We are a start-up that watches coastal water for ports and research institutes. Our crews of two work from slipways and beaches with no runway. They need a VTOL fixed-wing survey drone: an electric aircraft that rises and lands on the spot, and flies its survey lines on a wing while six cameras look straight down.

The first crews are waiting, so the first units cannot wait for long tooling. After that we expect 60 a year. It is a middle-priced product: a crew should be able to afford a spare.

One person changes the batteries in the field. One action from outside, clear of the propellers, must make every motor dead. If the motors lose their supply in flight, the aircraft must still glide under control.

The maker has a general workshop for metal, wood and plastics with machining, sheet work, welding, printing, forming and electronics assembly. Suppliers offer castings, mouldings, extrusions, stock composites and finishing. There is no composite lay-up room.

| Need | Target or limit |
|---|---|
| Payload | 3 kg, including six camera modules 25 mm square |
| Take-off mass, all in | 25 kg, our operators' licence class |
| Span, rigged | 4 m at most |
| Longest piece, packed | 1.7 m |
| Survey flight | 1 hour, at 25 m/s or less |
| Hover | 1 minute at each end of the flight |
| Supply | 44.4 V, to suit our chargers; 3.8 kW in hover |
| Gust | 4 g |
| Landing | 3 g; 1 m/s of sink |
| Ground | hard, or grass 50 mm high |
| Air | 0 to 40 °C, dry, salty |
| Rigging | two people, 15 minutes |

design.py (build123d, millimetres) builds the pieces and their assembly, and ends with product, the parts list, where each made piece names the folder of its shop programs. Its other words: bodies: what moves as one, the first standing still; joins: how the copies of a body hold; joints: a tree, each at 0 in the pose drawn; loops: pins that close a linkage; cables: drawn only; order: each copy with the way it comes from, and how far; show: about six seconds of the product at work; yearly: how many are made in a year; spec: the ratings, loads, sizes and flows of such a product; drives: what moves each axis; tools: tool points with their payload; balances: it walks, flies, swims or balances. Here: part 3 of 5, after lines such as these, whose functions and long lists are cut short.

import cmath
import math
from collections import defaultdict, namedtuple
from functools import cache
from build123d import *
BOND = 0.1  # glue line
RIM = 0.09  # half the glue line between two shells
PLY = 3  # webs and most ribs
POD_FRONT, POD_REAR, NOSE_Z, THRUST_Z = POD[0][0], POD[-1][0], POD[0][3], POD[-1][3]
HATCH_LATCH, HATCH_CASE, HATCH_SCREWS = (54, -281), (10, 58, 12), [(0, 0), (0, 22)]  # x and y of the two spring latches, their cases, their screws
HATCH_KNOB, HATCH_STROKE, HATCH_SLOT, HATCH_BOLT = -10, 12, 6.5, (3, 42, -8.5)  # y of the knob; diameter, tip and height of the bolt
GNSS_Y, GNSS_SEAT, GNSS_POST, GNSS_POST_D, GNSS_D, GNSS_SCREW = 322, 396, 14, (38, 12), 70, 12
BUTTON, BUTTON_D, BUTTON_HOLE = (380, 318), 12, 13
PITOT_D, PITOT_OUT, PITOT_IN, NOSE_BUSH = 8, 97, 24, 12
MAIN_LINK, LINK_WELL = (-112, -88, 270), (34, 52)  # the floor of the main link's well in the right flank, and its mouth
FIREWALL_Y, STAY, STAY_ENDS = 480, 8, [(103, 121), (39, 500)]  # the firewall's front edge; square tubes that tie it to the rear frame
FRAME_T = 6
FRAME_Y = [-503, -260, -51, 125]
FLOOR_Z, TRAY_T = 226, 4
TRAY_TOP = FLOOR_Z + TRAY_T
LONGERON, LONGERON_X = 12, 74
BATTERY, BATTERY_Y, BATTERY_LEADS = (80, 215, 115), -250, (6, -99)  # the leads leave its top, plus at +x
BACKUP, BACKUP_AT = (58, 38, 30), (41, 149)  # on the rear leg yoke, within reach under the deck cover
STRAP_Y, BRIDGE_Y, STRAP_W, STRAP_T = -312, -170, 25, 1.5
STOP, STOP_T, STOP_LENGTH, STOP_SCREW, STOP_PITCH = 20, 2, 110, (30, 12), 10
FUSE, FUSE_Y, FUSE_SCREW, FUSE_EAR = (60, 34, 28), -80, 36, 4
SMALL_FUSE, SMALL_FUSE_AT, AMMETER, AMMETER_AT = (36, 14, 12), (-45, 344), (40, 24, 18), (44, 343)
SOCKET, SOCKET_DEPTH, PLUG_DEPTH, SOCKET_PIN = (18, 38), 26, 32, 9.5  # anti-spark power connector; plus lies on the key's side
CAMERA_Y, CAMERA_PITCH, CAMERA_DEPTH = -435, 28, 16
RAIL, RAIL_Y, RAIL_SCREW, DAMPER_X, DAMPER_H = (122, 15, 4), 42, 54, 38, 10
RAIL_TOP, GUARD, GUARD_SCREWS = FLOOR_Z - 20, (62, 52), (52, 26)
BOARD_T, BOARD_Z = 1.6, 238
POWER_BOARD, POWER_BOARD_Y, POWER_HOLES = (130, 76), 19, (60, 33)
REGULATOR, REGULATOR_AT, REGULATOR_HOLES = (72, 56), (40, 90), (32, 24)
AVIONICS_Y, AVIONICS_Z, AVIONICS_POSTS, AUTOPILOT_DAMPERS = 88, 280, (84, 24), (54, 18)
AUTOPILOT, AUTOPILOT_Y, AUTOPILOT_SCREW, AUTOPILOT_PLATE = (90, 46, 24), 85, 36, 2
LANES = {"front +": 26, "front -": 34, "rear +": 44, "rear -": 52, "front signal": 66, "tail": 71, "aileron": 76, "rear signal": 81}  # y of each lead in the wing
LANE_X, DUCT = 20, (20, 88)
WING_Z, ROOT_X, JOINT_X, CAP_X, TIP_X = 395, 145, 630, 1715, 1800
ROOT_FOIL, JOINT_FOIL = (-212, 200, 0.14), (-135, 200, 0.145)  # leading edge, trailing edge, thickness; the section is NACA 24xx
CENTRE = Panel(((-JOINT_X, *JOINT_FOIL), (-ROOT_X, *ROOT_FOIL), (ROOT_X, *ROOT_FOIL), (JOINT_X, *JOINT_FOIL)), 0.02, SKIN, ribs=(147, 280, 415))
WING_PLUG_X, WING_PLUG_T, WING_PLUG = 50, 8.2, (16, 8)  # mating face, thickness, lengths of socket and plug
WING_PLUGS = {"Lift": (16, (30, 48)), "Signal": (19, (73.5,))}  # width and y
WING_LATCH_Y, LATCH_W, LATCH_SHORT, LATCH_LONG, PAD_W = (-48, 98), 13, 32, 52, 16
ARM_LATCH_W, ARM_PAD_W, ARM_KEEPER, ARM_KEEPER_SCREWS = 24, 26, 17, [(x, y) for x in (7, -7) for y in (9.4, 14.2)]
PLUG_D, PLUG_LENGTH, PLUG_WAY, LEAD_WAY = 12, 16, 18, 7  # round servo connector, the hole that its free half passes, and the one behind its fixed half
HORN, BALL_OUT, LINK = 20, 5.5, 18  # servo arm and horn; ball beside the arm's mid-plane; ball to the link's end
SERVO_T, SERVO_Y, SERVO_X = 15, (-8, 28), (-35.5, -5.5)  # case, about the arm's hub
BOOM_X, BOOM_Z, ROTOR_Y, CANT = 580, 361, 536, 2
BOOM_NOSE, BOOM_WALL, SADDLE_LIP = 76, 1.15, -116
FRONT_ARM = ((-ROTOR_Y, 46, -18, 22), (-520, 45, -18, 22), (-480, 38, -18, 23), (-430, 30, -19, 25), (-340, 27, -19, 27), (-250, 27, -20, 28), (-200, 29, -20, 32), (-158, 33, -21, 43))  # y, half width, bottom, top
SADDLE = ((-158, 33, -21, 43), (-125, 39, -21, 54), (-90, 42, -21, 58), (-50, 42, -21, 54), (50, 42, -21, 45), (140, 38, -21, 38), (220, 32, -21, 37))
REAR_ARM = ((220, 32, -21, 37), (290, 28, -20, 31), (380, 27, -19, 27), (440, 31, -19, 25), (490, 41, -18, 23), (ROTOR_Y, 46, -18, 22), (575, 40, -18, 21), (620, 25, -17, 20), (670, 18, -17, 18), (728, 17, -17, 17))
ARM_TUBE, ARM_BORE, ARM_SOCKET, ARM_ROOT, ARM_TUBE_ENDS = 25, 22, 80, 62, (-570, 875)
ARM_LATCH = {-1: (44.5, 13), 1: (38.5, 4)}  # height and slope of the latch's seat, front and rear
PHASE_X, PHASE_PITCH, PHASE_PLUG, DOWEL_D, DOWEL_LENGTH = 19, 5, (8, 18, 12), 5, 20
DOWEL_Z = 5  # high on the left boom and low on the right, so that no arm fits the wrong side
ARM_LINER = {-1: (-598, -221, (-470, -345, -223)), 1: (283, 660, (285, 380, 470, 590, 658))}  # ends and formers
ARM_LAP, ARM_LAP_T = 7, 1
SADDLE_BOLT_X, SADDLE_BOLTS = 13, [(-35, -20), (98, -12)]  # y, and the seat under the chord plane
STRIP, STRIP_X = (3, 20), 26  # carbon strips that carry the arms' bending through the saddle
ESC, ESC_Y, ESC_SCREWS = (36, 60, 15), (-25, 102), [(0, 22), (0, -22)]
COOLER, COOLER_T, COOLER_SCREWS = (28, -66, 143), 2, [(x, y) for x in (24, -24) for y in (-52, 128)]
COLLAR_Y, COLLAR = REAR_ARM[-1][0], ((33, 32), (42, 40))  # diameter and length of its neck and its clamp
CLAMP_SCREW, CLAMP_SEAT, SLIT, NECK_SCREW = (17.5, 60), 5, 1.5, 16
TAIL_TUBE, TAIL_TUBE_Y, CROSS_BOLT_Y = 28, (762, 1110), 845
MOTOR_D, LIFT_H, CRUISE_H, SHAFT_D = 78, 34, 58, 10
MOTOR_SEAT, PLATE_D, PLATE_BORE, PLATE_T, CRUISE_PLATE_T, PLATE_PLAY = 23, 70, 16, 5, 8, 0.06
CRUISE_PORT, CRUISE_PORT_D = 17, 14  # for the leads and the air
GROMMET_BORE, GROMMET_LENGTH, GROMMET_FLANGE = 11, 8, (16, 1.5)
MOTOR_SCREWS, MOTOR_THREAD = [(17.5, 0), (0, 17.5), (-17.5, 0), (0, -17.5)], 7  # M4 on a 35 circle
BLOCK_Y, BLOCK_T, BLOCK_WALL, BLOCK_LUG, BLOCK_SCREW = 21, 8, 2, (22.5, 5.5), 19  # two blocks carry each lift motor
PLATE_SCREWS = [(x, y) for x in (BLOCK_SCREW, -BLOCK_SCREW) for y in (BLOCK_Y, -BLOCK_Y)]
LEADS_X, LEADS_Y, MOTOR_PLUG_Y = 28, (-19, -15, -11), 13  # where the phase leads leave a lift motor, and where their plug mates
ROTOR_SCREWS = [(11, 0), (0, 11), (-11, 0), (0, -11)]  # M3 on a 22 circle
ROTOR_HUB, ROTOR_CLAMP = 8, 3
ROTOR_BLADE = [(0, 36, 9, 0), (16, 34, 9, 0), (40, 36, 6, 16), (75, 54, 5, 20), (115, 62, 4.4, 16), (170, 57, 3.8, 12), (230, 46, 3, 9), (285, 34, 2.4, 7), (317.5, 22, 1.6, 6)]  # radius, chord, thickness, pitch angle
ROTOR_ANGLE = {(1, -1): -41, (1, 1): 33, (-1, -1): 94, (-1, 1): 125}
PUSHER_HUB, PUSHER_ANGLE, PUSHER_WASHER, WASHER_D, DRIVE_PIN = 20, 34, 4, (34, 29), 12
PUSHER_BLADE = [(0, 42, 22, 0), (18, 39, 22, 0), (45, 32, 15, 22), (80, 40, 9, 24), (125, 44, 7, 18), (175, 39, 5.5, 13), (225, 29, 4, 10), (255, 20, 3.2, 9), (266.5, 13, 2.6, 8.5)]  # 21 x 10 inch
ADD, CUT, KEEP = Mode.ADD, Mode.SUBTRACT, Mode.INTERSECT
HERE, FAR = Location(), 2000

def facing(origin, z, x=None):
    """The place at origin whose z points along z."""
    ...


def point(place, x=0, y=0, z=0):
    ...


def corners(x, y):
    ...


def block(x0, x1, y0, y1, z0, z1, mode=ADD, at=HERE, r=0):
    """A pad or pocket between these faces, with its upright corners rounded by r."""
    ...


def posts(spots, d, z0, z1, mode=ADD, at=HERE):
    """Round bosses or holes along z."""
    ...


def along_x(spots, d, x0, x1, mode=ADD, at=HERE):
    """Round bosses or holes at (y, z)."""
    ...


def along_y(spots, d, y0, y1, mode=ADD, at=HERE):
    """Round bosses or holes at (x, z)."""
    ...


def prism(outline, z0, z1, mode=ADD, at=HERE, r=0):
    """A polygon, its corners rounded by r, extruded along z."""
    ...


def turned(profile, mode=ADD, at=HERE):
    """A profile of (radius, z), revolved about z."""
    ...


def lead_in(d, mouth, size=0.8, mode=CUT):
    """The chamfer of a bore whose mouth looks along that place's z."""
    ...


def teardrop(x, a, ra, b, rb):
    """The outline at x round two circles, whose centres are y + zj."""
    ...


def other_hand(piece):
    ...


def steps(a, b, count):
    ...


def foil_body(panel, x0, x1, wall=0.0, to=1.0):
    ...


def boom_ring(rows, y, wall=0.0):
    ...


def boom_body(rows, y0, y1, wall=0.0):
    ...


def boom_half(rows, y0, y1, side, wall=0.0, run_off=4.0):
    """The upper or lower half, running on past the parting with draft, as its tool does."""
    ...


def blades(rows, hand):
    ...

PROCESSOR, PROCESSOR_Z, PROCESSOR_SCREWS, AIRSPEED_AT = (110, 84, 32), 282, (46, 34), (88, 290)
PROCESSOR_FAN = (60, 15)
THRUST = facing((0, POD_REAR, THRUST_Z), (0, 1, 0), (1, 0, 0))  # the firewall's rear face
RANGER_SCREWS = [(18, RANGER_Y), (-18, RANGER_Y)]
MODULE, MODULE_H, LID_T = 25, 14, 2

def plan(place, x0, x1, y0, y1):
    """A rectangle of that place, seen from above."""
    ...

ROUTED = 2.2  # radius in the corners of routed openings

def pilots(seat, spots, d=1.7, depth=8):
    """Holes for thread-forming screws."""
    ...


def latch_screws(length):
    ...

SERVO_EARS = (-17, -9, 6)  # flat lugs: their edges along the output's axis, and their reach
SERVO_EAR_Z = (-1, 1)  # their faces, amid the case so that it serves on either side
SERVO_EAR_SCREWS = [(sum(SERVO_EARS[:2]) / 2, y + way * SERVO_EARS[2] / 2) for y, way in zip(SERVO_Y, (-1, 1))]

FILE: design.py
# ---------------------------------------------------------------- Booms

def arm_rows(end):
    return FRONT_ARM if end < 0 else REAR_ARM


def arm_seam(end):
    """On the boom's axis where the front (-1) or rear (1) arm meets the saddle; y points into the saddle."""
    return Pos(0, SADDLE[0][0]) if end < 0 else Pos(0, SADDLE[-1][0]) * Rot(0, 0, 180)


def arm_latch_seat(end):
    return arm_seam(end) * Pos(0, 0, ARM_LATCH[end][0]) * Rot(ARM_LATCH[end][1], 0, 0)


def arm_span(end):
    return (-ROTOR_Y - BOOM_NOSE, FRONT_ARM[-1][0] - 0.2) if end < 0 else (REAR_ARM[0][0] + 0.2, COLLAR_Y - 0.15)


def arm_openings(end, side):
    """What the router cuts out of an arm's shell: outlines, and round holes as (x, y, diameter)."""
    if side > 0:
        return [plan(arm_seam(end), -ARM_PAD_W / 2 - 0.3, ARM_PAD_W / 2 + 0.3, -LATCH_LONG - 2.3, 10)], [(0, end * ROTOR_Y, PLATE_D + 2)]
    return [], [(x, end * ROTOR_Y + y, 9) for x, y in PLATE_SCREWS]  # for the driver


def arm_shell(end, side):
    y0, y1 = arm_span(end)
    outlines, holes = arm_openings(end, side)
    with BuildPart() as shell:
        add(boom_half(arm_rows(end), y0, y1, side))
        add(boom_half(arm_rows(end), y0 - 1, y1 + 1, side, BOOM_WALL), mode=CUT)
        split(bisect_by=Plane.XY.offset(side * RIM), keep=Keep.TOP if side > 0 else Keep.BOTTOM)
        for outline in outlines:
            prism(outline, -60, 60, CUT, r=ROUTED)
        posts([hole[:2] for hole in holes], holes[0][2], -60, 60, CUT)
    return shell.part


def make_front_arm_top():
    return arm_shell(-1, 1)


def make_front_arm_bottom():
    return arm_shell(-1, -1)


def make_rear_arm_top():
    return arm_shell(1, 1)


def make_rear_arm_bottom():
    return arm_shell(1, -1)


def seam_holes(seam, way, depth, sides):
    """Bores of an arm's joint, on the saddle's side (1) or the arm's (-1): tube, dowel and phase connector. The saddle's socket lies loose on its leads"""
    (w, h, length), play, dowels = PHASE_PLUG, 0.5 if way > 0 else BOND, [(-PHASE_X, side * DOWEL_Z) for side in sides]
    with BuildPart() as bores:
        along_y([(0, 0)], ARM_TUBE + 0.2, 0, way * depth, at=seam)
        along_y(dowels, DOWEL_D + 0.2, 0, way * (DOWEL_LENGTH / 2 + 0.5), at=seam)
        block(PHASE_X - w / 2 - play, PHASE_X + w / 2 + play, 0, way * (length + 1) + 1, -h / 2 - play, h / 2 + play, at=seam)
        for (x, z), d in (((0, 0), ARM_TUBE), *((spot, DOWEL_D) for spot in dowels)):
            lead_in(d + 0.2, seam * facing((x, 0, z), (0, -way, 0)), 0.6, ADD)
    return bores.part


def arm_root(end):
    """The plug in an arm's root, with the latch's pad."""
    seam, seat = arm_seam(end), arm_latch_seat(end)
    reach = sorted(point(seam, 0, y).Y for y in (2, -ARM_ROOT - 2))
    with BuildPart() as pad:
        block(-ARM_PAD_W / 2, ARM_PAD_W / 2, -LATCH_LONG - 2, -0.3, 0, 60, at=seam, r=ROUTED)
        prism([(20, 0), (-20, 0), (-20, -5), (-3.5, -5), (-3.5, -9), (3.5, -9), (3.5, -5), (20, -5)], -20, 80, KEEP, seat * Plane.XZ.location)
    with BuildPart() as root:
        block(-50, 50, -3, 0, -40, 60, at=seam)
        block(-50, 50, -ARM_ROOT, 2.5 - ARM_ROOT, -40, 60, at=seam)
        block(-1, 1, -ARM_ROOT, 0, -40, 60, at=seam)
        block(-PHASE_X - 5, PHASE_X + 6, -PHASE_PLUG[2] - 1.5, 0, -11, 11, at=seam)
        along_y([(0, 0)], ARM_TUBE + 3.5, -ARM_ROOT, 0, at=seam)
        add(boom_body(arm_rows(end), *reach, BOOM_WALL + 0.15), mode=KEEP)
        add(pad.part)
        add(seam_holes(seam, -1, ARM_ROOT, (1, -1)), mode=CUT)
        block(PHASE_X - 2.5, PHASE_X + 2.5, -ARM_ROOT, 0, -8, 8, CUT, seam)
        pilots(seat, latch_screws(LATCH_LONG))
    return root.part


def make_front_arm_root():
    return arm_root(-1)


def make_rear_arm_root():
    return arm_root(1)


BLOCK_TOP = MOTOR_SEAT - PLATE_T


def make_motor_block():
    """A ring, bonded on the arm's tube in the jig that sets the cant, with two lugs for the motor plate. Anodising parts it from the carbon"""
    r, (w, lug) = ARM_TUBE / 2 + BOND + BLOCK_WALL, BLOCK_LUG
    with BuildPart() as mount:
        with BuildSketch() as outline:
            with BuildLine():
                Polyline((r, 0), (r, BLOCK_TOP - lug), (w, BLOCK_TOP - lug), (w, BLOCK_TOP), (-w, BLOCK_TOP), (-w, BLOCK_TOP - lug), (-r, BLOCK_TOP - lug), (-r, 0))
                ThreePointArc((-r, 0), (0, -r), (r, 0))
            make_face()
            fillet([v for v in outline.vertices() if v.Y > 1 and abs(v.X) < w - 1], 1.6)
            Circle(r - BLOCK_WALL, mode=CUT)
        extrude(amount=BLOCK_T / 2, both=True)
        along_y([(BLOCK_SCREW, 0), (-BLOCK_SCREW, 0)], 3.2, 0, BLOCK_TOP, CUT)
    return mount.part


def motor_station(end):
    """On the boom's axis under a lift motor; y points toward the saddle."""
    return Pos(0, end * ROTOR_Y) * Rot(0, 0, 90 + 90 * end)


def make_arm_liner(end):
    """Two strips that both shells lap onto, formers that hold them on the tube, and the seat of the motor's socket"""
    (y0, y1, formers), rows, (w, h, length), glued = ARM_LINER[end], arm_rows(end), PHASE_PLUG, BOOM_WALL + 0.15
    seat = motor_station(end) * Pos(LEADS_X, MOTOR_PLUG_Y)
    with BuildPart() as liner:
        block(-60, 60, y0, y1, -ARM_LAP, ARM_LAP)
        add(boom_body(rows, y0 - 2, y1 + 2, glued + ARM_LAP_T), mode=CUT)
        for y in formers:
            with BuildPart(mode=Mode.PRIVATE) as former:
                block(-60, 60, y - 0.75, y + 0.75, -40, 60)
                if abs(y) < ROTOR_Y:  # open for the phase leads
                    extrude(Face(boom_ring(rows, y, glued + 2.5)), 1, both=True, mode=CUT)
                    block(-4, 4, y - 0.75, y + 0.75, -40, 60)
                along_y([(0, 0)], ARM_TUBE + 3, y - 2, y + 2)
            add(former.part)
        block(-w / 2 - 1.1, 30, 0, length + 1.5, -h / 2 - 1.2, h / 2 + 1.2, at=seat)
        add(boom_body(rows, y0 - 2, y1 + 2, glued), mode=KEEP)
        block(-w / 2 - BOND, w / 2 + BOND, 0, length, -h / 2 - BOND, h / 2 + BOND, CUT, seat)
        block(-2.5, 2.5, 0, length + 2, -7.5, 7.5, CUT, seat)
        along_y([(0, 0)], ARM_TUBE + 0.2, y0 + 20 * (end < 0), y1, CUT)
    return liner.part


def make_motor_plate():
    """The motor stands on z = 0."""
    with BuildPart() as plate:
        posts([(0, 0)], PLATE_D, -PLATE_T, 0)
        posts([(0, 0)], PLATE_BORE, -PLATE_T, 0, CUT)
        posts(PLATE_SCREWS, 3, -PLATE_T, 0, CUT)  # M3
        with Locations(*[Pos(x, y, -PLATE_T) * Rot(180, 0, 0) for x, y in MOTOR_SCREWS]):
            CounterSinkHole(2.25, 4.5, PLATE_T, 90)
        block(LEADS_X - 3, PLATE_D, -PLATE_D, LEADS_Y[-1] + 4, -PLATE_T, 0, CUT, r=2.5)  # the leads lie in an open notch
    return plate.part

@cache
def saddle_body():
    """The left boom's middle, round the wing's leading edge: two sockets, and the bay of two speed controllers."""
    front, rear, chord = SADDLE[0][0], SADDLE[-1][0], WING_Z - BOOM_Z
    (w, y0, y1), floor, pad = COOLER, SADDLE[0][2], ARM_PAD_W / 2 - 0.5
    cheek, ledge = STRIP_X + 4, STRIP[1] / 2 + 3.5  # of the walls round the strips
    with BuildPart() as room:
        block(-50, 50, front + 3, rear - 3, -35, 59)
        for end in (-1, 1):
            seam = arm_seam(end)
            along_y([(0, 0)], ARM_TUBE + 5, 1, ARM_SOCKET + 2, CUT, seam)
            block(-1.25, 1.25, 1, ARM_SOCKET + 2, -40, 60, CUT, seam)
            block(-60, 60, ARM_SOCKET - 1, ARM_SOCKET + 2, 0, chord, CUT, seam)
            block(-60, 60, 1, PHASE_PLUG[2], -ledge, ledge, CUT, seam)
            block(-cheek, cheek, ARM_SOCKET - 8, ARM_SOCKET + 2, 0, ledge, CUT, seam)
            for side in (1, -1):
                block(side * (STRIP_X - 4), side * cheek, ARM_SOCKET - 8, ARM_SOCKET + 2, -40, 0, CUT, seam)
            block(-ARM_PAD_W / 2 - 1, ARM_PAD_W / 2 + 1, 1, ARM_KEEPER + 2, ARM_LATCH[end][0] - 8, 60, CUT, seam)
        for y, seat in SADDLE_BOLTS:
            block(-60, 60, y - 7, y + 7, chord + seat - 9, chord + seat, CUT)
            for side in (1, -1):
                block(side * (w - 8), side * cheek, y - 7, y + 7, -40, chord + seat, CUT)
        block(-w, w, y0, y1, floor - 0.5, floor + 4, CUT, r=5)
        posts(COOLER_SCREWS, 7, floor, floor + 10, CUT)
        add(boom_body(SADDLE, front, rear, 2.0), mode=KEEP)
    with BuildPart() as holes:
        block(-w + 8, w - 8, y0 + 8, y1 - 8, floor - 1, floor + 7, r=2)
        posts(COOLER_SCREWS, 2.3, floor - 1, floor + 10)
        for side in (1, -1):
            block(-STRIP[0] / 2 - BOND, STRIP[0] / 2 + BOND, front - 1, rear + 1, -STRIP[1] / 2 - BOND, STRIP[1] / 2 + BOND, at=Pos(side * STRIP_X, 0))
        posts([(way * SADDLE_BOLT_X, y) for way in (1, -1) for y, _ in SADDLE_BOLTS], 5.5, 0, chord)
        block(-60, 60, SADDLE_LIP, -60, chord, 80)
        block(-60, 60, JOINT_FOIL[1] - 10, JOINT_FOIL[1] + 0.6, chord - 1, 80)
        for end in (-1, 1):
            along_y([(0, 0)], PLUG_WAY, ARM_SOCKET, ARM_SOCKET + 3, at=arm_seam(end))
            block(-pad, pad, -3, ARM_KEEPER + 0.5, 0, 10, at=arm_latch_seat(end))
            posts(ARM_KEEPER_SCREWS, 1.7, -6.2, 1, at=arm_latch_seat(end))
    with BuildPart() as body:
        add(boom_body(SADDLE, front, rear))
        add(Pos(-BOOM_X, 0, chord) * foil_body(CENTRE, BOOM_X - 48, BOOM_X + 48, -0.3), mode=CUT)
        block(-w, w, y0, y1, floor - 0.5, floor + 4, r=5)
        for end in (-1, 1):
            block(-pad, pad, 0.5, ARM_KEEPER + 0.5, -5, 0, at=arm_latch_seat(end))
        add(room.part, mode=CUT)
        add(holes.part, mode=CUT)
    return body.part


def saddle(side):
    with BuildPart() as body:
        add(saddle_body() if side > 0 else other_hand(saddle_body()))
        add([seam_holes(arm_seam(end), 1, ARM_SOCKET + 0.2, [side]) for end in (-1, 1)], mode=CUT)
    return body.part


def make_left_saddle():
    return saddle(1)


def make_right_saddle():
    return saddle(-1)


def make_cooling_plate():
    w, y0, y1 = COOLER
    with BuildPart() as plate:
        block(-w, w, y0, y1, -COOLER_T, 0, r=5)
        posts(COOLER_SCREWS + [(x, at + y) for at in ESC_Y for x, y in ESC_SCREWS], 3.4, -COOLER_T, 0, CUT)
    return plate.part


def make_tail_collar():
    """Its neck is bonded on the rear arm's tube and pinned by two screws; its slit end clamps the tail tube."""
    (neck, step), (clamp, length) = COLLAR
    top, (x, z) = step + length, CLAMP_SCREW
    with BuildPart() as collar:
        turned([(ARM_TUBE / 2 + 0.05, 0), (neck / 2 - 0.5, 0), (neck / 2, 0.5), (neck / 2, step - 4.5), (clamp / 2, step), (clamp / 2, top - 3), (clamp / 2 - 3, top),
                (TAIL_TUBE / 2 + 0.8, top), (TAIL_TUBE / 2, top - 0.8), (TAIL_TUBE / 2, TAIL_TUBE_Y[0] - COLLAR_Y), (ARM_TUBE / 2 + 0.05, TAIL_TUBE_Y[0] - COLLAR_Y)])
        block(0, clamp, -SLIT / 2, SLIT / 2, 0, top, CUT)
        along_y([(0, NECK_SCREW)], 4, -neck, neck, CUT)  # M4
        along_y([(x, z)], 3, 0, clamp, CUT)  # M3
        along_y([(x, z)], 3.4, -clamp, 0, CUT)
        along_y([(x, z)], 6, -clamp, -CLAMP_SEAT, CUT)
    return collar.part


def plug_bush(length):
    """It seats a servo connector in the end of an arm's tube"""
    r = ARM_BORE / 2 - BOND
    with BuildPart() as bush:
        turned([(0, 0), (r - 0.6, 0), (r, -0.6), (r, 0.6 - length), (r - 0.6, -length), (0, -length)])
        posts([(0, 0)], PLUG_D + 0.2, 1 - PLUG_LENGTH, 0, CUT)
        lead_in(PLUG_D + 0.2, HERE, 0.5)
    return bush.part


def make_arm_bush():
    with BuildPart() as bush:
        add(plug_bush(PLUG_LENGTH + 1))
        posts([(0, 0)], LEAD_WAY, -PLUG_LENGTH - 1, 0, CUT)
    return bush.part


BUSH_DUCT, BUSH_DUCT_D = 6.5, 5


def make_bolt_bush():
    """It keeps the cross bolt from crushing the tubes, and takes the servo's lead past it in a duct of its own."""
    bolt = ARM_TUBE_ENDS[1] - 1 - CROSS_BOLT_Y
    with BuildPart() as bush:
        add(plug_bush(bolt + 7))
        block(-LEAD_WAY / 2, LEAD_WAY / 2, -LEAD_WAY / 2, BUSH_DUCT + 2.7, 4.5 - bolt, 1 - PLUG_LENGTH, CUT, r=3)
        posts([(0, BUSH_DUCT)], BUSH_DUCT_D, -bolt - 7, -PLUG_LENGTH, CUT)
        along_x([(0, -bolt)], 4.5, -ARM_BORE, ARM_BORE, CUT)
    return bush.part


# ---------------------------------------------------------------- Propellers

def make_pusher():
    with BuildPart() as propeller:
        add(blades(PUSHER_BLADE, 1))
        block(-FAR, FAR, -50, 50, -PUSHER_HUB / 2, PUSHER_HUB / 2, KEEP)
        posts([(0, 0)], SHAFT_D, -20, 20, CUT)
        posts([(DRIVE_PIN, 0), (-DRIVE_PIN, 0)], 4, -20, 20, CUT)
    return propeller.part


def make_pusher_washer():
    with BuildPart() as washer:
        turned([(SHAFT_D / 2 + BOND, 0), (WASHER_D[0] / 2, 0), (WASHER_D[0] / 2, 1.5), (WASHER_D[1] / 2, PUSHER_WASHER), (SHAFT_D / 2 + BOND, PUSHER_WASHER)])
    return washer.part


def make_rotor_clamp():
    with BuildPart() as plate:
        posts([(0, 0)], 32, 0, ROTOR_CLAMP)
        posts([(0, 0)], 10.4, 0, ROTOR_CLAMP, CUT)
        posts(ROTOR_SCREWS, 3.4, 0, ROTOR_CLAMP, CUT)
    return plate.part


def make_rotor(hand):
    with BuildPart() as rotor:
        add(blades(ROTOR_BLADE, hand))
        for side in (1, -1):
            posts([(0, 0)], 40, side * ROTOR_HUB / 2, side * 20, CUT)
        posts([(0, 0)], SHAFT_D, -20, 20, CUT)
        posts(ROTOR_SCREWS, 3.2, -20, 20, CUT)
    return rotor.part


# ---------------------------------------------------------------- Circuit boards

WIRE_HOLE, FEED_HOLE, TAP_HOLE, BOARD_CORNER = 3.5, 5.5, 2, 3
OUTLETS, SENSE_PLUG, REGULATOR_PLUGS = [(46, 19), (-46, 19), (-47, -10)], (46, -7), 23
HEADER_H = 9.9  # Micro-Fit 3.0, upright


def power_pads():
    """(x, y, hole) of each heavy wire on the power board."""
    lifts = {f"{hand} {lane}": (side * LANE_X, y - POWER_BOARD_Y, WIRE_HOLE) for hand, side in (("left", 1), ("right", -1)) for lane, y in list(LANES.items())[:4]}
    return {"battery +": (24, -24, FEED_HOLE), "battery -": (-24, -24, FEED_HOLE), "cruise +": (5, 23, WIRE_HOLE), "cruise -": (-5, 23, WIRE_HOLE), **lifts,
            "left avionics": (54, 8, TAP_HOLE), "right avionics": (-54, 8, TAP_HOLE)}


def bare_board(size, holes):
    with BuildPart() as board:
        block(-size[0] / 2, size[0] / 2, -size[1] / 2, size[1] / 2, 0, BOARD_T, r=BOARD_CORNER)
        posts(corners(*holes), 3.2, 0, BOARD_T, CUT)
    return board.part


def make_power_board():
    with BuildPart() as board:
        add(bare_board(POWER_BOARD, POWER_HOLES))
        for x, y, d in power_pads().values():
            posts([(x, y)], d, 0, BOARD_T, CUT)
    return board.part


def make_regulator_board():
    return bare_board(REGULATOR, REGULATOR_HOLES)


# ---------------------------------------------------------------- Bought units

def make_tube(d, bore, length, *cross):
    """Roll-wrapped carbon tube or rod along z, cut to length, and cross-drilled if so ordered."""
    with BuildPart() as tube:
        turned([(bore / 2, 0), (d / 2 - 0.4, 0), (d / 2, 0.6), (d / 2, length - 0.6), (d / 2 - 0.4, length), (bore / 2, length)])
        if cross:
            along_x([(0, z) for z in cross], 4.1, -d, d, CUT)
    return tube.part


def make_longeron():
    with BuildPart() as tube:
        ends = FRAME_Y[0] - FRAME_T / 2, FRAME_Y[3] + FRAME_T / 2
        block(-LONGERON / 2, LONGERON / 2, *ends, -LONGERON, 0)
        block(-LONGERON / 2 + 1, LONGERON / 2 - 1, *ends, 1 - LONGERON, -1, CUT)
    return tube.part


def make_stay():
    w, length = STAY / 2, math.floor(math.dist(*STAY_ENDS))
    with BuildPart() as tube:
        block(-w, w, -w, w, 0, length)
        block(1 - w, w - 1, 1 - w, w - 1, 0, length, CUT)
    return tube.part


def make_saddle_strip():
    with BuildPart() as strip:
        block(-STRIP[0] / 2, STRIP[0] / 2, SADDLE[0][0] + 0.5, SADDLE[-1][0] - 0.5, -STRIP[1] / 2, STRIP[1] / 2)
        chamfer(strip.edges().group_by(Axis.Y)[-1], 0.6)
    return strip.part


BEARING = (22, 6)  # 6900


def bearing_heights(high):
    return 2, high - 8 - BEARING[1]


def make_motor_base(high):
    low, upper = bearing_heights(high)
    r = BEARING[0] / 2
    with BuildPart() as base:
        turned([(r, 0), (35, 0), (37, 2), (37, 4), (24, 4), (22, 7), (13.5, 7), (13.5, high - 8), (r, high - 8), (r, upper), (r - 1.5, upper), (r - 1.5, low + BEARING[1]), (r, low + BEARING[1])])
        posts(MOTOR_SCREWS, 4, 0, MOTOR_THREAD, CUT)
    return base.part


def make_motor_windings(high):
    with BuildPart() as stator:
        with BuildSketch(Plane.XY.offset(9)):
            Circle(20)
            with PolarLocations(26.5, 18):
                Rectangle(15, 5.5)
            Circle(13.5, mode=CUT)
        extrude(amount=high - 18)
    return stator.part


def make_motor_bearing():
    with BuildPart() as bearing:
        r, w = BEARING[0] / 2, BEARING[1]
        turned([(SHAFT_D / 2, 0), (6.9, 0), (6.9, 0.4), (9.3, 0.4), (9.3, 0), (r, 0), (r, w), (9.3, w), (9.3, w - 0.4), (6.9, w - 0.4), (6.9, w), (SHAFT_D / 2, w)])
    return bearing.part


def motor_bell(high, stud):
    """Bell with its magnet ring, shaft and circlip; the propeller sits on z = high."""
    r, shaft = MOTOR_D / 2, SHAFT_D / 2 - 0.02
    with BuildPart() as bell:
        turned([(0, 0.5), (6.5, 0.5), (6.5, 1.95), (shaft, 1.95), (shaft, high - 7.95), (6.5, high - 7.95), (6.5, high - 7), (15, high - 7), (18, high - 5), (34.8, high - 6.5), (34.8, 5),
                (r, 5), (r, high - 6), (r - 2, high - 4), (17, high - 2), (17, high), (shaft, high), (shaft, high + stud - 0.6), (shaft - 0.6, high + stud), (0, high + stud)])
        posts([(26 * math.cos(a), 26 * math.sin(a)) for a in steps(0, 2 * math.pi, 8)[:-1]], 12, high - 8, high, CUT)
    return bell.part


def make_lift_motor_bell():
    with BuildPart() as bell:
        add(motor_bell(LIFT_H, ROTOR_HUB + 2))
        posts(ROTOR_SCREWS, 3, LIFT_H - 6.2, LIFT_H, CUT)
    return bell.part


CRUISE_STUD = 55


def make_cruise_motor_bell():
    with BuildPart() as bell:
        add(motor_bell(CRUISE_H, CRUISE_STUD))
        posts([(DRIVE_PIN, 0), (-DRIVE_PIN, 0)], 3.9, CRUISE_H, CRUISE_H + 10)
    return bell.part


def unit(size, holes=(), d=3, depth=6, r=2):
    """A cased unit that stands on z = 0, with tapped holes in its underside."""
    with BuildPart() as case:
        block(-size[0] / 2, size[0] / 2, -size[1] / 2, size[1] / 2, 0, size[2], r=r)
        chamfer(case.edges().group_by(Axis.Z)[-1], 0.8)
        if holes:
            posts(holes, d, 0, depth, CUT)
    return case.part


def make_speed_controller():
    return unit(ESC, ESC_SCREWS)


def make_battery():
    with BuildPart() as pack:
        add(unit(BATTERY, r=4))
        top = Pos(0, 0, BATTERY[2]) * Plane.YZ.location
        prism([(-46, 0), (-40, 10), (25, 10), (40, 0), (37, 0), (24.5, 8.5), (-39, 8.5), (-44, 0)], -10, 10, at=top)  # its webbing handle
    return pack.part


def make_backup_battery():
    return unit(BACKUP, r=3)


def make_autopilot():
    with BuildPart() as pilot:
        add(unit(AUTOPILOT, [(AUTOPILOT_SCREW, 0), (-AUTOPILOT_SCREW, 0)]))
        block(-14, 14, -14, 18, AUTOPILOT[2], AUTOPILOT[2] + 12, r=2)  # the inertial sensors' case
    return pilot.part


def make_processor():
    with BuildPart() as computer:
        add(unit(PROCESSOR, corners(*PROCESSOR_SCREWS), 4, 8, 5))
        with Locations((0, 0, PROCESSOR[2])), GridLocations(8, 0, 11, 1):
            Box(6, PROCESSOR[1] + 2, 20, mode=CUT)
        (fan, high), top = PROCESSOR_FAN, PROCESSOR[2]
        block(-fan / 2, fan / 2, -fan / 2, fan / 2, top, top + high, r=4)
        turned([(12, top), (fan / 2 - 1.5, top), (fan / 2 - 1.5, top + high), (12, top + high)], CUT)
    return computer.part


RADIO, RECEIVER, AIRSPEED, RANGER = (28, 38, 12), (20, 34, 9), (24, 24, 14), (46, 18, 22)


def make_telemetry_radio():
    return unit(RADIO)


def make_receiver():
    return unit(RECEIVER)


def make_airspeed_sensor():
    with BuildPart() as sensor:
        add(unit(AIRSPEED))
        posts([(0, 2.2), (0, -2.2)], 2.5, AIRSPEED[2], AIRSPEED[2] + 5)
    return sensor.part


def make_rangefinder():
    with BuildPart() as ranger:
        add(unit(RANGER, [(x, 0) for x, _ in RANGER_SCREWS]))
        posts([(7, 0), (-7, 0)], 11, RANGER[2], RANGER[2] + 5)
    return ranger.part


def make_camera_module():
    """It rests on z = 0; its M12 lens and band filter look down."""
    with BuildPart() as camera:
        add(unit((MODULE, MODULE, MODULE_H), r=1))
        turned([(0, 0), (6, 0), (6, -10), (7, -10), (7, -18), (5, -18), (5, -17), (0, -17)])
    return camera.part


def make_gnss_antenna():
    with BuildPart() as puck:
        posts([(0, 0)], GNSS_D, 0, 12)
        fillet(puck.edges().sort_by(Axis.Z)[-1], 3)
        posts([(GNSS_SCREW, 0), (-GNSS_SCREW, 0)], 3, 0, 7, CUT)
    return puck.part


def make_pitot():
    with BuildPart() as probe:
        posts([(0, 0)], PITOT_D - 0.06, -PITOT_IN, PITOT_OUT)
        fillet(probe.edges().sort_by(Axis.Z)[-1], 2.5)
        posts([(0, 2.2), (0, -2.2)], 2.5, -PITOT_IN - 6, -PITOT_IN)
        posts([(0, 0)], 2, PITOT_OUT - 20, PITOT_OUT, CUT)
        along_x([(0, PITOT_OUT - 40)], 1, -PITOT_D, PITOT_D, CUT)  # static ports
    return probe.part


def make_arming_button():
    with BuildPart() as button:
        turned([(0, -16), (BUTTON_D / 2, -16), (BUTTON_D / 2, 0), (7.5, 0), (7, 1.5), (4.5, 1.5), (4.5, 2.5), (0, 2.8)])
    return button.part


def make_button_nut():
    with BuildPart() as nut:
        with BuildSketch():
            RegularPolygon(7, 6, major_radius=False)
            Circle(BUTTON_D / 2, mode=CUT)
        extrude(amount=2.5)
    return nut.part


def make_damper():
    with BuildPart() as damper:
        turned([(0, -8), (1.5, -8), (1.5, 0), (5, 0), (5, 0.8), (2.5, 1.8), (2.5, 4), (5, DAMPER_H / 2), (5, DAMPER_H), (1.5, DAMPER_H), (1.5, DAMPER_H - 4.6), (0, DAMPER_H - 4.6)])
    return damper.part


def make_grommet():
    (flange, t), r, bore = GROMMET_FLANGE, CRUISE_PORT_D / 2, GROMMET_BORE / 2
    with BuildPart() as grommet:
        turned([(bore, -t), (flange / 2, -t), (flange / 2, 0), (r, 0), (r, GROMMET_LENGTH - 0.5), (r - 0.5, GROMMET_LENGTH), (bore, GROMMET_LENGTH)])
    return grommet.part


def make_strap():
    w, low, high = BATTERY[0], -TRAY_T - LONGERON, BATTERY[2]
    with BuildPart() as strap:
        block(-w - STRAP_T, w + STRAP_T, low - STRAP_T, high + STRAP_T, -STRAP_W / 2, STRAP_W / 2, at=Plane.XZ.location, r=STRAP_T)
        block(-w, w, low, high, -STRAP_W, STRAP_W, CUT, Plane.XZ.location)
    return strap.part


def keyed(w, h, key):
    """A plug's nose, which goes in one way only."""
    return [(-w, -h), (w, -h), (w, h - key), (w - key, h), (key - w, h), (-w, h - key)]


def make_wing_connector(kind, plug):
    """The halves meet on z = 0, and the plug comes from +z."""
    w, h = WING_PLUG_T / 2, WING_PLUGS[kind][0] / 2
    with BuildPart() as half:
        block(-w, w, -h, h, 0, WING_PLUG[1] if plug else -WING_PLUG[0], r=0.8)
        prism(keyed(w - 1, h - 1, 2), -7.5 if plug else -8, 0, ADD if plug else CUT)
    return half.part


def make_main_fuse():
    """The holder with its lid shut, and an ear at each end."""
    with BuildPart() as holder:
        add(unit(FUSE, r=4))
        block(-FUSE_SCREW - 6, FUSE_SCREW + 6, -6, 6, 0, FUSE_EAR, r=4)
        posts([(FUSE_SCREW, 0), (-FUSE_SCREW, 0)], 4.5, 0, FUSE_EAR, CUT)
    return holder.part


def make_avionics_fuse():
    return unit(SMALL_FUSE)


def make_current_sensor():
    return unit(AMMETER)


def make_power_socket():
    """Its flange lies on z = 0, and the plug comes from +z."""
    w, h = SOCKET[0] / 2, SOCKET[1] / 2
    with BuildPart() as socket:
        block(-w, w, -h, h, -SOCKET_DEPTH, 0, r=1)
        block(-w - 3, w + 3, -h - 3, h + 3, 0, 2, r=3)
        prism(keyed(w - 1.5, h - 1.5, 4), -14, 2, CUT)
    return socket.part


def make_power_plug():
    w, h = SOCKET[0] / 2, SOCKET[1] / 2
    with BuildPart() as plug:
        block(-w, w, -h, h, 2, PLUG_DEPTH, r=2)
        prism(keyed(w - 1.5, h - 1.5, 4), -13.5, 2)
    return plug.part


def make_main_link():
    """A plug whose two poles are bridged by a loop to pull it by."""
    with BuildPart() as link:
        add(make_power_plug())
        with Locations(Pos(0, 0, PLUG_DEPTH + 8) * Rot(0, 90, 0)):
            Torus(14, 4)
    return link.part


def phase_pins():
    return [(0, k * PHASE_PITCH) for k in (-1, 0, 1)]


def make_phase_connector(male):
    """Its face lies on z = 0, its body behind it."""
    with BuildPart() as half:
        block(-PHASE_PLUG[0] / 2, PHASE_PLUG[0] / 2, -PHASE_PLUG[1] / 2, PHASE_PLUG[1] / 2, -PHASE_PLUG[2], -BOND, r=1)
        posts(phase_pins(), 3.5, -1, 7) if male else posts(phase_pins(), 3.6, -8, 0, CUT)
    return half.part


def make_servo_connector(male):
    with BuildPart() as half:
        posts([(0, 0)], PLUG_D, -PLUG_LENGTH, -BOND)
        pins = [(0, 3), (2.6, -1), (-2.6, -1)]
        posts(pins, 1.5, -1, 6) if male else posts(pins, 1.6, -7, 0, CUT)
    return half.part


SERVO_LIES = Rot(0, 90, 0)  # a servo's own z is its output's axis


def make_servo_case():
    lying = SERVO_LIES.inverse()
    with BuildPart() as case:
        block(*SERVO_X, *SERVO_Y, -SERVO_T / 2, SERVO_T / 2, at=lying, r=1)
        block(*SERVO_EARS[:2], SERVO_Y[0] - SERVO_EARS[2], SERVO_Y[1] + SERVO_EARS[2], *SERVO_EAR_Z, at=lying)
        posts(SERVO_EAR_SCREWS, 2.4, *SERVO_EAR_Z, CUT, lying)
        posts([(0, 0)], 6, SERVO_X[1] - 8, SERVO_X[1], CUT)
        posts([(0, 0)], 10, SERVO_X[1] - 6, SERVO_X[1] - 3, CUT)
    return case.part


def make_servo_arm():
    """The output gear and spline with its clamped arm, which points along y."""
    with BuildPart() as arm:
        posts([(0, 0)], 5.9, SERVO_X[1] - 7.9, 0)
        posts([(0, 0)], 9.8, SERVO_X[1] - 5.95, SERVO_X[1] - 3.05)
        posts([(0, 0)], 10, SERVO_X[1] + 0.5, 0)
        extrude(Rot(0, 90, 0) * Face(teardrop(0, 0j, 5, complex(HORN), 3.5)), 1.5, both=True)
        posts([(0, HORN)], 3, -2, 2, CUT)
    return arm.part


def make_ball_link():
    """The ball's bore runs along z, and the shank along y."""
    with BuildPart() as link:
        posts([(0, 0)], 9, -1.75, 1.75)
        along_y([(0, 0)], 5.5, 3.5, LINK)
        along_y([(0, 0)], 3, LINK - 10, LINK, CUT)
        Sphere(3.03, mode=CUT)
    return link.part


BALL_TOP = 2.4


def make_link_ball():
    with BuildPart() as ball:
        Sphere(3)
        block(-4, 4, -4, 4, -BALL_TOP, BALL_TOP, KEEP)
        turned([(0, 1.5 - BALL_OUT), (3, 1.5 - BALL_OUT), (1.9, -2.2), (0, -2.2)])
        posts([(0, 0)], 3.05, -5, 5, CUT)
    return ball.part


LATCH_BASE = 1


def latch_holes(length):
    posts(latch_screws(length), 5, LATCH_BASE, 6, CUT)
    posts(latch_screws(length), 2.4, 0, 6, CUT)


def bail(width):
    with BuildSketch(Plane.XY.offset(1.6)) as loop:
        with Locations((0, -4.25)):
            RectangleRounded(width, 22.5, 2)
            Rectangle(width - 3, 18.5, mode=CUT)
    extrude(loop.sketch, 1.6)


def make_short_latch():
    """A low draw latch, shut. The seam is at y = 0, and the bail reaches over it."""
    w, length = LATCH_W / 2, LATCH_SHORT
    with BuildPart() as latch:
        block(-w + 1.5, w - 1.5, -length, -2, 0, LATCH_BASE, r=1.5)
        prism([(-3, 0.5), (-3, 4), (-5, 5.5), (-16, 5.5), (1 - length, 3.4), (1 - length, 0.5)], -w + 2, w - 2, at=Plane.YZ.location)
        latch_holes(length)
        bail(LATCH_W)
    return latch.part


def make_long_latch():
    """The arms' draw latch, shut: a broad, flat lever between two knuckles."""
    w, length = ARM_LATCH_W / 2, LATCH_LONG
    with BuildPart() as latch:
        block(-w + 1.5, w - 1.5, -length, -2, 0, LATCH_BASE, r=1.5)
        prism([(-3, 0.5), (-3, 3), (-4, 4), (-length, 4), (-length, 2.8), (2 - length, 2.8), (2 - length, 0.5)], -w + 2, w - 2, at=Plane.YZ.location)
        along_x([(-12.5, 2.4)], 4, -w, w)
        latch_holes(length)
        bail(ARM_LATCH_W - 0.4)
    return latch.part


def make_keeper(width, length, screws):
    with BuildPart() as keeper:
        block(-width / 2, width / 2, 1, length, 0, LATCH_BASE, r=1.5)
        prism([(1.5, 0.5), (5, 0.5), (5, 4.5), (3.5, 4.5)], -width / 2 + 2, width / 2 - 2, at=Plane.YZ.location)
        posts(screws, 2.4, 0, 2, CUT)
    return keeper.part


def make_hatch_latch():
    """The case of a spring bolt, which hangs from z = 0."""
    (w, length, high), (d, _, z) = HATCH_CASE, HATCH_BOLT
    with BuildPart() as case:
        block(-w / 2, w / 2, -length / 2, length / 2, -high, 0, r=3)
        along_y([(0, z)], d + 0.1, 2 - length / 2, length, CUT)
        block(-d / 2, d / 2, HATCH_KNOB - HATCH_STROKE - d / 2, HATCH_KNOB + d / 2, z, 0, CUT)
        posts(HATCH_SCREWS, 1.7, -6, 0, CUT)
    return case.part


def make_hatch_bolt():
    d, tip, z = HATCH_BOLT
    with BuildPart() as bolt:
        turned([(0, HATCH_KNOB - 3), (d / 2, HATCH_KNOB - 3), (d / 2, tip - 1.5), (0.6, tip), (0, tip)], at=Pos(0, 0, z) * Rot(-90, 0, 0))
        turned([(0, z), (1.4, z), (1.4, 10), (0.8, 11), (0, 11)], at=Pos(0, HATCH_KNOB))
    return bolt.part


# ---------------------------------------------------------------- Standard parts

def hexagon(flats, z0, z1, mode=ADD):
    with BuildSketch(Plane.XY.offset(z0)) as plan:
        RegularPolygon(flats / 2, 6, major_radius=False)
    extrude(plan.sketch, z1 - z0, mode=mode)


STANDARDS = {"Cap screw": "ISO4762", "Button screw": "ISO7380", "Countersunk screw": "ISO10642", "Set screw": "ISO4026", "Tapping screw": "TAPPING",
             "Jam nut": "ISO4032", "Lock nut": "ISO10511", "Washer": "ISO7089", "Insert": "INSERT", "Pushrod": "ROD", "Dowel pin": "ISO2338"}


def make_standard(name):
    """A screw, nut, washer, insert or pin by its kind and size."""
    kind, size = STANDARDS[name.rpartition(" ")[0]], name.split()[-1]
    d, length = (*map(float, size.lstrip("M").split("x")), 0)[:2]
    r = d / 2
    shank = [(0, -length), (r - 0.1 * d, -length), (r, 0.1 * d - length)]
    with BuildPart() as part:
        if kind == "ISO4762":
            head, key = {3: (5.5, 2.5), 4: (7, 3), 5: (8.5, 4), 6: (10, 5)}[d]
            turned(shank + [(r, 0), (head / 2, 0), (head / 2, 0.9 * d), (head / 2 - 0.1 * d, d), (0, d)])
            hexagon(key, 0.45 * d, d, CUT)
        elif kind == "ISO7380":
            turned(shank + [(r, 0), (0.95 * d, 0), (0.95 * d, 0.08 * d), (0.78 * d, 0.34 * d), (0.42 * d, 0.55 * d), (0, 0.55 * d)])
            hexagon(0.5 * d + 0.5, 0.2 * d, d, CUT)
        elif kind == "ISO10642":
            turned(shank + [(r, -0.62 * d), (1.12 * d, 0), (0, 0)])
            hexagon(0.5 * d + 0.5, -0.44 * d, 0, CUT)
        elif kind == "TAPPING":
            turned([(0, -length), (0.1 * d, -length), (r, 0.8 * d - length), (r, 0), (0.95 * d, 0), (0.95 * d, 0.48 * d), (0.63 * d, 0.83 * d), (0, 0.83 * d)])
            for turn in (0, 90):
                block(-0.45 * d, 0.45 * d, -0.1 * d, 0.1 * d, 0.4 * d, d, CUT, Rot(0, 0, turn))
        elif kind == "ISO4032":
            flats, high = {3: (5.5, 2.4)}[d]
            hexagon(flats, 0, high)
            posts([(0, 0)], d, 0, high, CUT)
        elif kind == "ISO10511":
            flats, high, top = {3: (5.5, 2.4, 4), 4: (7, 3.2, 5), 10: (16, 8.4, 11.4)}[d]
            hexagon(flats, 0, high)
            turned([(0, high), (0.47 * flats, high), (0.4 * flats, top), (0, top)])
            posts([(0, 0)], d, 0, top, CUT)
        elif kind == "ISO7089":
            bore, outside, thick = {3: (3.2, 7, 0.5), 4: (4.3, 9, 0.8), 5: (5.3, 10, 1), 6: (6.4, 12, 1.6)}[d]
            turned([(bore / 2, 0), (outside / 2, 0), (outside / 2, thick), (bore / 2, thick)])
        elif kind == "INSERT":
            turned([(r, 0), (r + 0.5, 0), (r + 0.5, -length), (r, -length)])
        elif kind == "ROD":
            turned(shank + [(r, 0), (0, 0)])
        elif kind == "ISO4026":
            turned(shank + [(r, 0), (0, 0)])
            hexagon(r, -0.52 * d, 0, CUT)
        elif kind == "ISO2338":
            turned([(0, 0), (0.4 * d, 0), (r, 0.1 * d), (r, length - 0.1 * d), (0.4 * d, length), (0, length)])
    return part.part


def make_thumb_screw(d, length, neck):
    with BuildPart() as screw:
        head = [(d, 0), (d, neck), (2 * d, neck), (2 * d, neck + 0.7 * d), (1.6 * d, neck + d), (0, neck + d)]
        turned([(0, -length), (0.4 * d, -length), (d / 2, 0.1 * d - length), (d / 2, 0), *head])
    return screw.part


# ---------------------------------------------------------------- Where each copy stands, what holds it, and how it gets there

PLACES, BODIES = defaultdict(list), defaultdict(list, airframe=[])
JOINS, JOINTS, LOOPS, DRIVES = [], [], [], []
HANDS, ENDS = {1: "Left", -1: "Right"}, {-1: "Front", 1: "Rear"}
UP, DOWN, FORE, AFT, FLIP = (0, 0, 1), (0, 0, -1), (0, -1, 0), (0, 1, 0), Rot(180, 0, 0)
OUTBOARD, INBOARD = Rot(0, 90, 0), Rot(0, -90, 0)  # they turn z onto +x and -x
FORWARD, REARWARD = Rot(90, 0, 0), Rot(-90, 0, 0)  # onto -y and +y
FACE_TO_FACE = Rot(0, 180, 0)


def toward(place, x=0, y=0, z=0):
    return [round(v, 6) for v in point(place, x, y, z) - place.position]


def copy(piece, place, body=None, **joins):
    PLACES[piece].append(place)
    name = f"{piece}-{len(PLACES[piece])}"
    if body:
        BODIES[body].append(name)
    JOINS.extend([name, other, how] for how, others in joins.items() for other in others)
    return name


class Stage(list):
    """Steps of assembly, in their order."""

    def put(self, copies, way=UP, travel=80):
        self.append({"put": copies, **({} if not self else {"path": way} if isinstance(way[0], list) else {"from": list(way), "travel": travel})})
        return copies

    def lay(self, piece, place, way=UP, travel=80, body=None, **joins):
        return self.put([copy(piece, place, body, **joins)], way, travel)[0]

    def drive(self, piece, places, travel=30, body=None, **joins):
        """Copies that come in along their own z."""
        return self.put([copy(piece, place, body, **joins) for place in places], toward(places[0], z=1), travel)

    def bolt(self, screw, places, travel=30):
        """Screws with a washer under each head."""
        size = screw.split()[-1].split("x")[0]
        self.drive(f"Washer {size}", places, travel)
        self.drive(screw, [place * Pos(0, 0, {"M3": 0.5, "M4": 0.8, "M5": 1, "M6": 1.6}[size]) for place in places], travel)

    def join_on(self, name, stage, way=UP, travel=80):
        self.append({"group": name, "steps": stage})
        self.put([f"@{name}"], way, travel)


def pattern(place, spots, then=HERE):
    return [place * Pos(x, y) * then for x, y in spots]


def hinge(name, on, place, throw=None):
    JOINTS.append({"name": name, "type": "hinge", "on": on, "moves": name, "at": list(place.position), "axis": toward(place, z=1), **({"range": [-throw, throw]} if throw else {})})


def motor_stage(kind, high, place, name, rated, peak, rpm):
    """A motor on its plate."""
    stage = Stage()
    base, bell = copy(f"{kind} motor base", place), copy(f"{kind} motor bell", place * Rot(0, 0, parked(name)), name)
    stage.put([base, bell, copy(f"{kind} motor windings", place), *[copy(f"{kind} motor bearing", place * Pos(0, 0, z)) for z in bearing_heights(high)]])
    piece, seat, thick, screw = ("Motor plate", place, PLATE_T, "M4x10") if kind == "Lift" else ("Cruise plate", THRUST, CRUISE_PLATE_T, "M4x14")
    plate = stage.lay(piece, seat, toward(place, z=-1), 20)
    stage.drive(f"Countersunk screw {screw}", pattern(place * Pos(0, 0, -thick), MOTOR_SCREWS, FLIP))
    if kind == "Cruise":
        stage.lay("Grommet", seat * Pos(CRUISE_PORT, CRUISE_PORT), toward(place, z=-1), 20, glue=[plate])
    hinge(name, "airframe", place)
    DRIVES.append({"joint": name, "by": [base, bell], "rated": rated, "peak": peak, "speed": 6 * rpm, "brake": False})
    return stage


def rotor_name(side, end):
    return f"{HANDS[side]} {ENDS[end]} rotor".lower()


def parked(name):
    return {rotor_name(*key): angle for key, angle in ROTOR_ANGLE.items()}.get(name, PUSHER_ANGLE)


def boom_place(side):
    return Pos(side * BOOM_X, 0, BOOM_Z)


def motor_place(side, end):
    return boom_place(side) * Pos(0, end * ROTOR_Y) * Rot(0, side * CANT, 0) * Pos(0, 0, MOTOR_SEAT) * Rot(0, 0, 90 + 90 * end)


CRUISE_MOTOR = THRUST * Pos(0, 0, CRUISE_PLATE_T)
NOSE = Pos(0, POD_FRONT - 0.12, NOSE_Z) * FORWARD
CAMERA = Pos(0, CAMERA_Y, RAIL_TOP + DAMPER_H)
LINK_SEAT = facing(MAIN_LINK, (-1, 0, 0), (0, -1, 0))
AUTOPILOT_Z = AVIONICS_Z + PLY + DAMPER_H + AUTOPILOT_PLATE
ESC_Z = SADDLE[0][2] - 0.5


def frame_face(k, way):
    """The front (-1) or rear (1) face of frame k, with z out of it and y up."""
    return facing((0, FRAME_Y[k] + way * FRAME_T / 2, 0), (0, way, 0), (-way, 0, 0))


def fit_stop(order, end):
    """The front (-1) or rear (1) battery stop. The rear one is set by hand through the hatch, with the packs out."""
    place = Pos(0, BATTERY_Y + end * BATTERY[1] / 2, TRAY_TOP) * Rot(0, 0, 90 - 90 * end)
    order.drive("Battery stop", [place])
    order.drive("Stop screw", [place * Pos(side * STOP_SCREW[0], STOP_SCREW[1], STOP_T) for side in HANDS])
